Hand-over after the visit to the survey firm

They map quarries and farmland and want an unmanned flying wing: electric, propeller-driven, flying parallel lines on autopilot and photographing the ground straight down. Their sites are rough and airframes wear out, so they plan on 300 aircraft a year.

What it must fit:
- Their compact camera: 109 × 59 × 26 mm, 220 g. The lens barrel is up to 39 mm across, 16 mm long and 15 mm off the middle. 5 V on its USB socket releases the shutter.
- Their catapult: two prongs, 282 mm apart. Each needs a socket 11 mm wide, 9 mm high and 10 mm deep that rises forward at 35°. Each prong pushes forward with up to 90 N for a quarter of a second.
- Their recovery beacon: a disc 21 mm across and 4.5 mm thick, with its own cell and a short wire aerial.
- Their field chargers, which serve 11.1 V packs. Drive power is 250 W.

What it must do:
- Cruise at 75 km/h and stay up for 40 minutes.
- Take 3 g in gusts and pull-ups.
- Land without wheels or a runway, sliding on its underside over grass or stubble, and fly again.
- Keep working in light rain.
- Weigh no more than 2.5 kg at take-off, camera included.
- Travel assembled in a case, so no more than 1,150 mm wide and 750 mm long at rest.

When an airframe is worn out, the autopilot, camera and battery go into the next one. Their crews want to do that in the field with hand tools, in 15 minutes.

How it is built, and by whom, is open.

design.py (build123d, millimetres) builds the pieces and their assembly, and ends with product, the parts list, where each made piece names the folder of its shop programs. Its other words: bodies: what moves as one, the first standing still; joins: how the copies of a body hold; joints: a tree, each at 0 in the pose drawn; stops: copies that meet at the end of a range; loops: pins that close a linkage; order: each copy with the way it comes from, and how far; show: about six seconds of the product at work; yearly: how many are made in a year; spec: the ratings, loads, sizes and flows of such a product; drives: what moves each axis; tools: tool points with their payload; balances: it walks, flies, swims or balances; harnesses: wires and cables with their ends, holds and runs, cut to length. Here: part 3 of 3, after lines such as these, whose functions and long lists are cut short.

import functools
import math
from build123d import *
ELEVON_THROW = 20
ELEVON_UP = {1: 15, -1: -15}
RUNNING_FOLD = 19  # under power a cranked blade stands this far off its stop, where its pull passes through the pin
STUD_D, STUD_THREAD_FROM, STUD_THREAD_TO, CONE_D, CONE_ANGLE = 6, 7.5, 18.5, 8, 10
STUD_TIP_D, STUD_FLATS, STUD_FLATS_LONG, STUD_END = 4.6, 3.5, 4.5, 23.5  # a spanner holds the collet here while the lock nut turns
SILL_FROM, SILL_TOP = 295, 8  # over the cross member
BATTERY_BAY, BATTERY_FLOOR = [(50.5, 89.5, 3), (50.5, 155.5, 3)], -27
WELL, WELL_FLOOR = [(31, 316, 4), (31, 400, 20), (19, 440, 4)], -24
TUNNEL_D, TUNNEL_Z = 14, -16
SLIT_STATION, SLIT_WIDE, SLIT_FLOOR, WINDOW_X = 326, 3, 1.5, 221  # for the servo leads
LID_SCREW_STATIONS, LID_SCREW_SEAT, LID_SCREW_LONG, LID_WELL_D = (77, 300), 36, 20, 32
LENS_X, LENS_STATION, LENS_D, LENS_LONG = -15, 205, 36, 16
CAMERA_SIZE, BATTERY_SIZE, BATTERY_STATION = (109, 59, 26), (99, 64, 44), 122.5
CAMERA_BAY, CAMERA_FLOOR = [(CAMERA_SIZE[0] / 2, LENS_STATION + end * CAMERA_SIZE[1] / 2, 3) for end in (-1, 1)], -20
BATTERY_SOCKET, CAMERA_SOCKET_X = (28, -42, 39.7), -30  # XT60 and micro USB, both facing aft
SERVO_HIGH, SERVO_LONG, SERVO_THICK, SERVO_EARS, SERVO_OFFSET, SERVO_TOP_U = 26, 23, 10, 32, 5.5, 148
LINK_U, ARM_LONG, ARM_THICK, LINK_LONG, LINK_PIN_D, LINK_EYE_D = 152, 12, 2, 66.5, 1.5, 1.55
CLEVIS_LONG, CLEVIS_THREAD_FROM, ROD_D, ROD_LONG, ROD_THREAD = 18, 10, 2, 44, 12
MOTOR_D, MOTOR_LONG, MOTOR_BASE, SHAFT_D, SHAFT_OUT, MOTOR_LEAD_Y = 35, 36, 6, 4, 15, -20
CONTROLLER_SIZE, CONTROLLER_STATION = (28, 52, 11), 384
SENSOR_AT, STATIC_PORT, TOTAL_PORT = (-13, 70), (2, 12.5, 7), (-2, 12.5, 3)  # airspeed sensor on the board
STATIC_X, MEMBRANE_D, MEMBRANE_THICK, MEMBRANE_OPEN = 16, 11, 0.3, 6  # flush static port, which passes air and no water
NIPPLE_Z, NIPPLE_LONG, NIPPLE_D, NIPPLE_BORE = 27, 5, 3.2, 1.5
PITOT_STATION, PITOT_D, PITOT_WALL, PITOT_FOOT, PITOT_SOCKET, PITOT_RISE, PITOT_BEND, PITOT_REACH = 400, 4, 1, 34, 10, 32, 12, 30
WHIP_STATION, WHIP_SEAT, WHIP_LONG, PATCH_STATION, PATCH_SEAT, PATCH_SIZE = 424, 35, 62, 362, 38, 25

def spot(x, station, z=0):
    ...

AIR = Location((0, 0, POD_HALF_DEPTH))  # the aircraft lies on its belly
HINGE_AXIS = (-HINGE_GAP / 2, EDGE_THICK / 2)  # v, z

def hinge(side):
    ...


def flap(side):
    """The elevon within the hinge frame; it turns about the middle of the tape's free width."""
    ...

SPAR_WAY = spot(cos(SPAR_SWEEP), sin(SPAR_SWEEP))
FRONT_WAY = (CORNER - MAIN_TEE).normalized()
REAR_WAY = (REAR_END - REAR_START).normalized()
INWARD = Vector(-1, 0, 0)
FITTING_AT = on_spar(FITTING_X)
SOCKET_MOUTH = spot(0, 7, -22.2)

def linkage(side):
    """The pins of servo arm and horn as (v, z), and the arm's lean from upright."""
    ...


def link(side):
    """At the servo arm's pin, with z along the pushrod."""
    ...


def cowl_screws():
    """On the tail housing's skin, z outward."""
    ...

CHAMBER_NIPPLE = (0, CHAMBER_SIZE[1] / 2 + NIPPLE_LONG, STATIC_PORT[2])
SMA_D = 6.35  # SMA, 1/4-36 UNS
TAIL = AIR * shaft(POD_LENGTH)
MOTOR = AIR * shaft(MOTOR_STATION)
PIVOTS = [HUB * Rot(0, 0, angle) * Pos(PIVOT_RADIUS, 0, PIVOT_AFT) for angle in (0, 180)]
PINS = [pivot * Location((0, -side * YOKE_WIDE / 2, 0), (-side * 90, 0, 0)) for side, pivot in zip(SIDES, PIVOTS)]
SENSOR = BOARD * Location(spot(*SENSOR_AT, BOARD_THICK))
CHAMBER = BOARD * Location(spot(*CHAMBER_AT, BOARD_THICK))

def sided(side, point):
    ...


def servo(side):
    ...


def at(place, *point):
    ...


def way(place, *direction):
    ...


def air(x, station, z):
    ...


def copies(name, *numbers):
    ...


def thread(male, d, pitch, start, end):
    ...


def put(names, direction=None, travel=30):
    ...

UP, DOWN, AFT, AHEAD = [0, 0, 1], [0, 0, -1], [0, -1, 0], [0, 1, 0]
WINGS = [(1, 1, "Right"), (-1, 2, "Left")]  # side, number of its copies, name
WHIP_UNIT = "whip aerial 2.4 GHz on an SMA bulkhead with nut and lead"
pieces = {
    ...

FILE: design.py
    "Servo pad": {"bought": "double-sided acrylic foam tape 19 x 1.1, off the roll", "material": "foam", "finish": "grey plastic", "grams": 0.3},
    # Only the clevis's two legs spring, to let its pin into the horn
    "Clevis": {"bought": "nylon snap clevis M2 with 1.5 mm pin", "material": "PA6", "finish": "black plastic", "flexible": True, "grams": 0.4,
               "threads": [thread(False, ROD_D, 0.4, (0, 0, CLEVIS_LONG), (0, 0, CLEVIS_THREAD_FROM))]},
    "Speed controller": {"bought": "potted waterproof brushless speed controller 40 A, 2 to 4 cells, sensorless, with brake and a 3 A fused tap", "material": "aluminium", "finish": "#24468c plastic", "grams": 35},
    "Battery": {"bought": "lithium polymer battery pack 11.1 V 8000 mAh with protection, fuse, thermistor and XT60 socket", "material": "PC", "finish": "#3b5b8c plastic", "grams": 580},
    "Camera": {"bought": "compact camera 10 megapixel, 28 mm lens, with its own cell, released by 5 V on its USB socket", "material": "aluminium", "finish": "black paint", "grams": 220},
    "Window": {"bought": "optical window 40 x 2, coated glass", "material": "glass", "finish": "clear", "grams": 6},
    "Beacon": {"bought": "sealed recovery beacon with its own cell and wire aerial", "material": "ABS", "finish": "#d4625f plastic", "grams": 5},
    "Airspeed sensor": {"bought": "differential pressure sensor XGZP6899D, -1 to 1 kPa, 3.3 V", "material": "PPS-GF40", "finish": "black plastic", "grams": 2},
    "Light pipe": {"bought": "panel light pipe 3 x 25.4 with domed head", "material": "PC", "finish": "clear", "grams": 0.2},
    "Satellite aerial": {"bought": "active GPS patch aerial 25 x 25 with lead", "material": "ceramic", "finish": "#c9b79a plastic", "grams": 12},
    "Whip aerial": {"bought": WHIP_UNIT, "material": "brass", "finish": "black rubber", "grams": 8, "threads": [thread(True, SMA_D, 0.706, (0, 0, 0), (0, 0, -7))]},
    "Aerial nut": {"bought": "SMA nut 1/4-36", "material": "brass", "finish": "brass", "grams": 0.5, "threads": [thread(False, SMA_D, 0.706, (0, 0, 0), (0, 0, 2))]},
    "Lid screw": {"bought": "nylon wing screw M4x20 with 20 mm flange", "material": "PA6", "finish": "black plastic", "grams": 1.5, "threads": [thread(True, 4, 0.7, (0, 0, 0), (0, 0, -LID_SCREW_LONG))]},
    **{name: {"bought": size, "material": "steel", "finish": "blackened steel"} for name, size in (("Horn screw", "ISO7045 M2x10"), ("Horn nut", "ISO4032 M2"))},
    **{name: {"bought": f"INSERT {size}"} for name, size in (("Frame insert", "M2x4"), ("Case insert", "M2.5x4"), ("Clamp insert", "M3x5"), ("Anchor insert", "M4x6"))},
    **{name: {"bought": size, "material": "stainless steel 304", "finish": "stainless steel"} for name, size in (
        ("Plate screw", "ISO10642 M2x5"), ("Rod nut", "ISO4032 M2"), ("Clamp screw", "ISO4762 M3x12"), ("Mount screw", "ISO4762 M3x6"),
        ("Motor screw", "ISO7380 M3x6"), ("Housing screw", "TAPPING 2.2x9.5"), ("Hub washer", "ISO7089 M6"), ("Hub nut", "ISO7040 M6"), ("Spinner screw", "ISO4762 M2x10"),
        ("Pivot clip", "DIN6799 2.3"), ("Box screw", "ISO7380 M4x10"), ("Cover screw", "ISO4762 M2.5x8"), ("Board screw", "ISO7045 M2.5x5"))},
}
pieces["Collet"]["threads"] = [thread(True, STUD_D, 1, (0, 0, STUD_THREAD_TO), (0, 0, STUD_THREAD_FROM)), thread(False, 2, 0.4, (0, 0, STUD_END), (0, 0, STUD_END - 6.5))]
pieces["Pushrod"]["threads"] = [thread(True, ROD_D, 0.4, (0, 0, 0), (0, 0, ROD_THREAD)), thread(True, ROD_D, 0.4, (0, 0, ROD_LONG), (0, 0, ROD_LONG - ROD_THREAD))]

FRAME = ["Nose member-1", "Cross member-1", "Right main tee-1", "Left main tee-1",
         *(f"{name}-{n}" for name in ("Front member", "Spar", "Rear member", "Corner joint", "Outer tee") for n in (1, 2))]
bodies = {
    "airframe": ["Body-1"],
    "propeller": ["Motor rotor-1", "Collet-1", "Spinner plate-1", "Yoke-1", "Hub washer-1", "Hub nut-1", "Spinner-1", "Spinner screw-1", *copies("Pivot pin", 1, 2), *copies("Pivot clip", 1, 2)],
}
joins = [
    *(["Body-1", name, "overmould"] for name in FRAME),
    *([name, "Body-1", "glue"] for name in (*copies("Anchor", 1, 2, 3, 4), "Port ring-1", "Beacon holder-1", "Speed controller-1", "Battery strap-1", "Camera strap-1")),
    *([f"Lid bush-{n}", "Lid-1", "glue"] for n in (1, 2)),
    # All inserts are knurled, and melted in with a hot tip
    *([f"Anchor insert-{n}", f"Anchor-{n}", "press"] for n in range(1, 5)),
    *([f"Clamp insert-{n}", "Upper clamp-1" if n in (3, 4) else "Lower clamp-1", "press"] for n in range(1, 7)),
    *([f"Case insert-{n}", "Control case-1", "press"] for n in range(1, 9)),
    ["Window-1", "Port ring-1", "glue"], ["Beacon-1", "Beacon holder-1", "glue"],
    ["Battery strap-1", "Battery-1", "tie"], ["Camera strap-1", "Camera-1", "tie"],  # each strap is drawn tight and shuts on itself by hook and loop
    *([jaw, member, "glue"] for jaw in ("Lower clamp-1", "Upper clamp-1") for member in copies("Rear member", 1, 2)),  # epoxy, so the drive does not hang on the screws' preload
    *([name, "Control case-1", "glue"] for name in ("Cover gasket-1", "Plug seal-1")),
    *(["Static chamber-1", name, "glue"] for name in ("Autopilot board-1", "Airspeed sensor-1")),
    *([f"Pivot clip-{n}", f"Pivot pin-{n}", "snap"] for n in (1, 2)),
    ["Airspeed sensor-1", "Autopilot board-1", "solder"],
    *([name, "Control cover-1", "glue"] for name in ("Pitot tube-1", "Satellite aerial-1", "Light pipe-1", "Static membrane-1")),
    ["Collet-1", "Motor rotor-1", "clamp"],  # the hub nut draws the slit cone into the spinner plate
    # Removable thread locker, which the mount, clamp and plate screws and the horn nuts get too
    ["Spinner screw-1", "Collet-1", "glue"], *([name, "Motor stator-1", "glue"] for name in copies("Motor screw", 1, 2, 3, 4)),
]
joints = [{"name": "propeller", "type": "hinge", "on": "airframe", "moves": "propeller", "at": at(MOTOR, 0, 0, MOTOR_LONG / 2), "axis": AHEAD}]
drives = [{"joint": "propeller", "by": ["Motor stator-1", "Motor rotor-1"], "rated": 0.18, "peak": 0.28, "speed": 10000 * 6}]  # 8.7 mN m per A, at 22 and 34 A
loops, stops = [], []

for n, pivot in enumerate(PIVOTS, 1):
    bodies[f"blade {n}"] = [f"Blade-{n}"]
    # A blade swings freely: spin draws it out, and the airstream folds it
    joints.append({"name": f"fold {n}", "type": "hinge", "on": "propeller", "moves": f"blade {n}", "at": at(pivot), "axis": way(pivot, 0, -1, 0), "range": [0, 90], "holds_by": "load"})
    stops += [{"joint": f"fold {n}", "at": angle, "between": [f"Blade-{n}", "Yoke-1"]} for angle in (0, 90)]

frame_steps, wing_steps = [], []

for side, n, Name in WINGS:
    name, pair, tee = Name.lower(), (2 * n - 1, 2 * n), f"{Name} main tee-1"
    line, elevon = AIR * hinge(side), AIR * hinge(side) * flap(side)
    axis, behind, along_rod = way(line, -1, 0, 0), way(line, 0, -1, 0), way(AIR * link(side), 0, 0, 1)  # a positive angle raises the elevon
    arm_pin, horn_pin, _ = linkage(side)
    bodies[f"{name} elevon"] = [f"{Name} elevon-1", f"{Name} elevon skin-1", f"Horn-{n}", f"Backing plate-{n}", *copies("Horn screw", *pair), *copies("Horn nut", *pair)]
    bodies[f"{name} servo arm"] = [f"Servo arm-{n}"]
    bodies[f"{name} pushrod"] = [f"Pushrod-{n}", *copies("Clevis", *pair), *copies("Rod nut", *pair)]
    joints += [
        {"name": f"{name} elevon", "type": "hinge", "on": "airframe", "moves": f"{name} elevon", "at": at(line, side * LINK_U, *HINGE_AXIS), "axis": axis,
         "range": [-ELEVON_THROW - ELEVON_UP[side], ELEVON_THROW - ELEVON_UP[side]], "flexes": f"{Name} hinge tape-1"},
        {"name": f"{name} servo", "type": "hinge", "on": "airframe", "moves": f"{name} servo arm", "at": at(servo(side)), "axis": axis},
        {"name": f"{name} pushrod", "type": "hinge", "on": f"{name} servo arm", "moves": f"{name} pushrod", "at": at(line, side * LINK_U, *arm_pin), "axis": axis},
    ]
    loops.append({"between": [f"{name} pushrod", f"{name} elevon"], "at": at(line, side * LINK_U, *horn_pin), "axis": axis})
    drives.append({"joint": f"{name} elevon", "by": [f"Servo case-{n}", f"Servo arm-{n}"], "rated": 0.14, "peak": 0.41, "speed": 310})  # the linkage gears down by 1.18 to 1.49
    joins += [[a, b, "glue"] for a, b in (
        ("Nose member-1", f"Corner joint-{n}"), (f"Front member-{n}", f"Corner joint-{n}"), (f"Front member-{n}", tee), (f"Spar-{n}", tee), (f"Rear member-{n}", tee),
        (f"Servo pad-{n}", f"Servo frame-{n}"), (f"Servo pad-{n}", f"Servo case-{n}"), (f"Spar-{n}", f"Outer tee-{n}"), ("Cross member-1", f"Outer tee-{n}"),
        *((f"{Name} {kind}-1", "Body-1") for kind in ("edge tape", "tip patch", "lead tape", "root piece", "launch fitting", "tip cap")),
        *((f"{kind}-{n}", "Body-1") for kind in ("Hinge rail", "Servo frame")),
        (f"{Name} launch fitting-1", f"Spar-{n}"), (f"{Name} launch fitting-1", "Cross member-1"), (f"Hinge rail-{n}", f"{Name} root piece-1"),
        (f"{Name} tip cap-1", f"Spar-{n}"), (f"{Name} tip cap-1", f"Winglet-{n}"), (f"{Name} elevon skin-1", f"{Name} elevon-1"),
        (f"{Name} hinge tape-1", f"Hinge rail-{n}"), (f"{Name} hinge tape-1", f"{Name} elevon skin-1"))]
    joins += [[bush_copy, f"Servo frame-{n}", "press"] for bush_copy in copies("Frame insert", *pair)]
    outward, forward = sided(side, SPAR_WAY), sided(side, FRONT_WAY)
    frame_steps += [
        {"group": f"{name} frame", "steps": [
            put(tee), put(f"Front member-{n}", forward), put(f"Corner joint-{n}", forward), put(f"Rear member-{n}", sided(side, REAR_WAY)),
            put(f"Spar-{n}", outward), put(f"Outer tee-{n}", outward, 340)]},
        put(f"@{name} frame", (side, 0, 0), 40),
        *([put(["Nose member-1", "Cross member-1"], INWARD)] if side > 0 else []),
    ]
    wing_steps += [
        put(f"{Name} launch fitting-1", DOWN), put(f"{Name} root piece-1", way(line, side, -0.3, 0)), put(f"Hinge rail-{n}", way(line, side, 0, 0), 40),
        put(f"{Name} edge tape-1", AHEAD, 40), put(f"{Name} tip patch-1", AHEAD, 140),
        {"group": f"{name} servo frame", "steps": [put(f"Servo frame-{n}"), put(copies("Frame insert", *pair), DOWN), put(f"Servo pad-{n}", DOWN)]}, put(f"@{name} servo frame", DOWN),
        put([f"Servo case-{n}", f"Servo arm-{n}"], DOWN, 40), put(f"{Name} servo plate-1", DOWN), put(copies("Plate screw", *pair), DOWN),
        {"group": f"{name} elevon", "steps": [put(f"{Name} elevon-1"), {"put": [f"{Name} elevon skin-1"], "in_place": "wound"},
                                             put(f"Horn-{n}", way(elevon, *UP)), put(f"Backing plate-{n}", way(elevon, *DOWN)),
                                             put(copies("Horn screw", *pair), way(elevon, *UP)), put(copies("Horn nut", *pair), way(elevon, *DOWN))]},
        put(f"@{name} elevon", UP, 40), put(f"{Name} hinge tape-1", UP),
        {"group": f"{name} pushrod", "steps": [put(f"Pushrod-{n}"), *(put(f"{kind}-{k}", [c * sign for c in along_rod]) for k, sign in zip(pair, (-1, 1)) for kind in ("Rod nut", "Clevis"))]},
        put(f"@{name} pushrod", UP), put(f"{Name} tip cap-1", outward), put(f"Winglet-{n}", (side, 0, 0)),
    ]

order = [
    *frame_steps,
    {"put": ["Body-1"], "in_place": "poured"},  # the beads are blown in and steamed round the frame
    {"group": "port", "steps": [put("Port ring-1"), put("Window-1", UP)]}, put("@port", DOWN),
    *(step for n in range(1, 5) for step in ({"group": f"anchor {n}", "steps": [put(f"Anchor-{n}"), put(f"Anchor insert-{n}", UP)]}, put(f"@anchor {n}", UP, 60))),
    *wing_steps,
    put("Beacon holder-1", DOWN), put("Beacon-1", DOWN),
    {"group": "lower clamp", "steps": [put("Lower clamp-1"), put(copies("Clamp insert", 1, 2), UP), put(copies("Clamp insert", 5, 6), AFT)]}, put("@lower clamp", DOWN, 40),
    {"group": "upper clamp", "steps": [put("Upper clamp-1"), put(copies("Clamp insert", 3, 4), AFT)]}, put("@upper clamp", UP, 40), put(copies("Clamp screw", 1, 2), UP, 40),
    {"group": "motor", "steps": [put("Motor mount-1"), put(["Motor stator-1", "Motor rotor-1"], AFT), put(copies("Motor screw", 1, 2, 3, 4), AHEAD)]},
    put("@motor", AFT), put(copies("Mount screw", 1, 2, 3, 4), AFT, 70),
    put("Speed controller-1", UP, 80),
    put("Tail housing-1", AFT, 100), *(put(f"Housing screw-{n}", way(TAIL * place, *UP)) for n, place in enumerate(cowl_screws(), 1)),
    {"group": "sensor", "steps": [put("Airspeed sensor-1"), put("Static chamber-1", AHEAD)]},
    {"group": "board", "steps": [put("Autopilot board-1"), put("@sensor", UP)]},
    {"group": "cover", "steps": [put("Control cover-1"), put("Satellite aerial-1", DOWN), put("Whip aerial-1", UP), put("Aerial nut-1", DOWN),
                                 put(["Pitot tube-1", "Light pipe-1", "Static membrane-1"], UP)]},
    {"group": "control box", "steps": [put("Control case-1"), put(copies("Case insert", *range(1, 9)), UP), {"put": ["Plug seal-1"], "path": [[0, -10, 0], [0, 0, 40]]}, put("@board", UP),
                                       put(copies("Board screw", 1, 2, 3, 4), UP), put("Cover gasket-1", UP), put("@cover", UP), put(copies("Cover screw", 1, 2, 3, 4), UP)]},
    put("@control box", UP, 60), put(copies("Box screw", 1, 2), UP, 40), put(["Right lead tape-1", "Left lead tape-1"], UP),
    put("Camera-1", UP, 100), {"put": ["Camera strap-1"], "in_place": "threaded"},
    put("Battery-1", UP, 90), {"put": ["Battery strap-1"], "in_place": "threaded"},
    put("Collet-1", AFT), put("Spinner plate-1", AFT, 40),
    {"group": "blades", "steps": [put("Yoke-1"), *(put(f"{kind}-{n}", way(pin, *direction)) for n, pin in enumerate(PINS, 1)
                                                   for kind, direction in (("Blade", (1, 0, 0)), ("Pivot pin", DOWN), ("Pivot clip", (-1, 0, 0))))]},
    put("@blades", AFT, 40), put("Hub washer-1", AFT), put("Hub nut-1", AFT), put("Spinner-1", AFT), put("Spinner screw-1", AFT),
    {"group": "lid", "steps": [put("Lid-1"), put(copies("Lid bush", 1, 2), UP), put(copies("Lid screw", 1, 2), UP, 40), put(copies("Retaining washer", 1, 2), DOWN)]}, put("@lid", UP, 33),
]

# Supply: the 11.1 V 8 Ah pack, fused inside, feeds the speed controller (22 A at full power); its plug is the isolator.
# The controller's fused tap feeds the autopilot board, which makes 5 V for the servos and 3.3 V for logic, modem and receiver.
PLUGGED = {"board": "Autopilot board-1", "after": "@control box"}
ACROSS = [1, 0, 0]


def controller(x, end, by="lead", **more):
    """On the speed controller's front (-1) or rear (1) end."""
    return {"on": "Speed controller-1", "by": by, "at": air(x, CONTROLLER_STATION + end * CONTROLLER_SIZE[1] / 2, WELL_FLOOR + CONTROLLER_SIZE[2] / 2), "out": [0, -end, 0], "row": ACROSS, **more}


def stuck(by, x, station, z, along):
    return {"by": by, "on": "Body-1", "at": air(x, station, z), "along": along}


harnesses = [
    {"name": "Battery lead", "after": "Speed controller-1",
     "ends": {"controller": controller(-6, -1, pitch=5),
              "pack": {"on": "Battery-1", "by": "XT60", "at": at(AIR * Location(spot(0, BATTERY_STATION, BATTERY_FLOOR)), *BATTERY_SOCKET), "out": AFT, "row": ACROSS, "after": "Battery-1"}},
     "holds": {"sill": stuck("tape", 24, 303, SILL_TOP + 3.4, [0.6, 0.8, 0])},
     "runs": [["controller", 80, air(-4, 338, -16), air(4, 326, -2), air(15, 315, 11), "sill", 135, air(46, 268, 13), air(46, 235, 15), air(30, 203, 14), "pack"]],
     "wires": [["VBAT", "controller.1", "pack.2", "AWG14 silicone red", 22], ["GND", "controller.2", "pack.1", "AWG14 silicone black", 22]]},
    {"name": "Motor leads", "after": "Speed controller-1",
     "ends": {"motor": {"on": "Motor stator-1", "by": "lead", "at": at(MOTOR, 0, MOTOR_LEAD_Y, 0.5), "out": AHEAD, "row": ACROSS, "pitch": 3.2}, "controller": controller(0, 1, "bullet", pitch=7)},
     "runs": [["motor", 113, air(0, 500, TUNNEL_Z - 2), air(0, 445, TUNNEL_Z - 2), "controller"]],
     "wires": [[phase, f"motor.{n}", f"controller.{n}", f"AWG16 silicone {colour}", 18] for n, (phase, colour) in enumerate((("U", "red"), ("V", "yellow"), ("W", "black")), 1)]},
    {"name": "Supply tap", "after": "Speed controller-1",
     "ends": {"controller": controller(9, -1, pitch=2), "board": {**PLUGGED, "ref": "J1"}},
     "runs": [["controller", 60, air(10, 338, -15), air(11, 330, -2), air(10, 332, 9), "board"]],
     "wires": [["VBAT", "controller.1", "board.1", "AWG22 silicone red", 1.5], ["GND", "controller.2", "board.2", "AWG22 silicone black", 1.5]]},
    {"name": "Throttle lead", "after": "Speed controller-1",
     "ends": {"controller": controller(3.5, -1, pitch=1.2), "board": {**PLUGGED, "ref": "J4"}},
     "runs": [{"via": ["controller", 55, air(3.5, 342, -14), air(2, 333.5, -1), air(1, 333, 8), "board"], "cover": "twisted"}],
     "wires": [["GND", "controller.1", "board.1", "AWG26 brown", 0.01], ["THROTTLE", "controller.2", "board.2", "AWG26 orange", 0.01]]},
    *({"name": f"{Name} servo lead", "after": f"Servo case-{n}",
       "ends": {"servo": {"on": f"Servo case-{n}", "by": "lead", "at": at(servo(side), -SERVO_HIGH, SERVO_OFFSET + 8, 0), "out": way(servo(side), -1, 0, 0), "row": way(servo(side), 0, 1, 0), "pitch": 1},
                "board": {**PLUGGED, "ref": "J3" if side > 0 else "J2", "keyed": "each lead reaches only the socket on its own side"}},
       "holds": {name: stuck("glue", side * x, SLIT_STATION, SLIT_FLOOR + 2, [-side, 0, 0]) for name, x in (("outer", WINDOW_X - 20), ("middle", 125), ("inner", 45))},
       "runs": [{"via": ["servo", 31, air(side * (WINDOW_X - 3), SLIT_STATION, 3), "outer", 78, "middle", 82, "inner", 40, air(side * 26, SLIT_STATION + 1, 7), "board"], "cover": "twisted"}],
       "wires": [["GND", "servo.1", "board.1", "AWG26 brown", 0.6], ["+5V", "servo.2", "board.2", "AWG26 red", 0.6], [Name.upper(), "servo.3", "board.3", "AWG26 orange", 0.01]]}
      for side, n, Name in WINGS),
    {"name": "Camera trigger", "after": "@control box",
     "ends": {"board": {**PLUGGED, "ref": "J5"},
              "camera": {"on": "Camera-1", "by": "micro USB", "at": air(CAMERA_SOCKET_X, LENS_STATION + CAMERA_SIZE[1] / 2, 1), "out": AFT, "row": ACROSS, "after": "Camera-1"}},
     "holds": {"sill": stuck("tape", -22, 302, SILL_TOP + 1.6, [-0.4, 0.9, 0])},
     "runs": [["board", 43, "sill", 53, air(-28, 278, 9.8), "camera"]],
     "cables": [{"kind": "2x0.08 cable", "d": 2.6, "from": "board", "to": "camera",
                 "cores": [["GND", "1", "5", "black", 0.01], ["SHUTTER", "2", "1", "red", 0.01]]}]},
    {"name": "Radio lead", "after": "Board screw-1",
     "ends": {"board": {"board": "Autopilot board-1", "ref": "J6", "exit": [-1, 0, 0]}, "aerial": {"on": "Whip aerial-1", "by": "lead", "at": air(2, WHIP_STATION, WHIP_SEAT - 9), "out": ACROSS}},
     "runs": [["board", 120, air(10, 374, 14), air(14, 360, 18), air(26, 368, 22), air(26, 400, 24), air(16, 420, 25), "aerial"]],
     "cables": [{"kind": "coax", "d": 1.13, "from": "board", "to": "aerial"}]},
    {"name": "Satellite lead", "after": "Board screw-1",
     "ends": {"board": {"board": "Autopilot board-1", "ref": "J7", "exit": AHEAD},
              "aerial": {"on": "Satellite aerial-1", "by": "lead", "at": air(2.5 - PATCH_SIZE / 2, PATCH_STATION - 5, PATCH_SEAT - 5.5), "out": [-1, 0, 0]}},
     "runs": [["board", 120, air(1, 414, 17), air(-12, 408, 22), air(-27, 394, 22), air(-27, 367, 26), "aerial"]],
     "cables": [{"kind": "coax", "d": 1.13, "from": "board", "to": "aerial"}]},
    *({"name": f"{name} hose", "after": "Board screw-1",
       "ends": {"sensor": {"on": piece, "by": "fitting", "at": port, "out": AHEAD},
                "cover": {"on": "Control cover-1", "by": "fitting", "at": air(x, PITOT_STATION, NIPPLE_Z), "out": DOWN}},
       "runs": [["sensor", long, *(air(*point) for point in points), "cover"]],
       "cables": [{"kind": "silicone hose 3x2", "d": 3, "from": "sensor", "to": "cover"}]}
      for name, piece, port, x, long, points in (
          ("Pitot", "Airspeed sensor-1", at(SENSOR, *TOTAL_PORT), 0, 105, [(-23, 378, 13), (-12, 363, 19), (1, 374, 15), (0, 390, 15)]),
          ("Static", "Static chamber-1", at(CHAMBER, *CHAMBER_NIPPLE), STATIC_X, 105, [(-9, 372, 22), (3, 356, 23), (17, 368, 18), (16, 389, 15)]))),
]

product = {
    "name": "Flying-wing mapping drone",
    "yearly": 300,
    "pieces": pieces,
    "bodies": bodies,
    "joins": joins,
    "joints": joints,
    "loops": loops,
    "stops": stops,
    "drives": drives,
    "tools": [{"on": "Camera-1", "at": air(LENS_X, LENS_STATION, CAMERA_FLOOR - LENS_LONG), "payload_kg": 0.22}],
    "balances": True,
    "harnesses": harnesses,
    "order": order,
    "show": [
        {"move": {"propeller": 180, "fold 1": RUNNING_FOLD, "fold 2": RUNNING_FOLD}, "seconds": 0.4, "steady": True},
        {"move": {"propeller": 540, "right elevon": -35, "left elevon": 35}, "seconds": 0.9, "steady": True},
        {"move": {"propeller": 1080, "right elevon": 5, "left elevon": 35}, "seconds": 1.1, "steady": True},
        {"move": {"propeller": 1620, "right elevon": -35, "left elevon": -5}, "seconds": 1.1, "steady": True},
        {"move": {"propeller": 1800, "right elevon": -5, "left elevon": 25, "fold 1": 90, "fold 2": 90}, "seconds": 1.4},
        {"move": {"propeller": 2160, "right elevon": 0, "left elevon": 0, "fold 1": 0, "fold 2": 0}, "seconds": 1.2},
    ],
    "spec": {
        "size": [1000, 600, None], "grams": 2000, "volts": 11.1, "watts": 250,
        "loads": [*({"on": f"{name} launch fitting-1", "newtons": 90, "way": AHEAD, "at": at(AIR, *sided(side, FITTING_AT + SOCKET_MOUTH))} for side, _, name in WINGS),
                  {"on": "Motor mount-1", "newtons": 12, "way": AHEAD}],  # the propeller gives about 7 N
        "flows": [{"of": "air", "bar": 0.01, "bore": 1, "in": air(0, PITOT_STATION - PITOT_BEND - PITOT_REACH + 2, PITOT_FOOT + PITOT_RISE + PITOT_BEND),
                   "out": air(0, PITOT_STATION, NIPPLE_Z + 1)},
                  {"of": "air", "bar": 0.01, "bore": 1, "in": air(STATIC_X, PITOT_STATION, PITOT_FOOT + 3), "out": air(STATIC_X, PITOT_STATION, NIPPLE_Z + 1)}],
    },
}
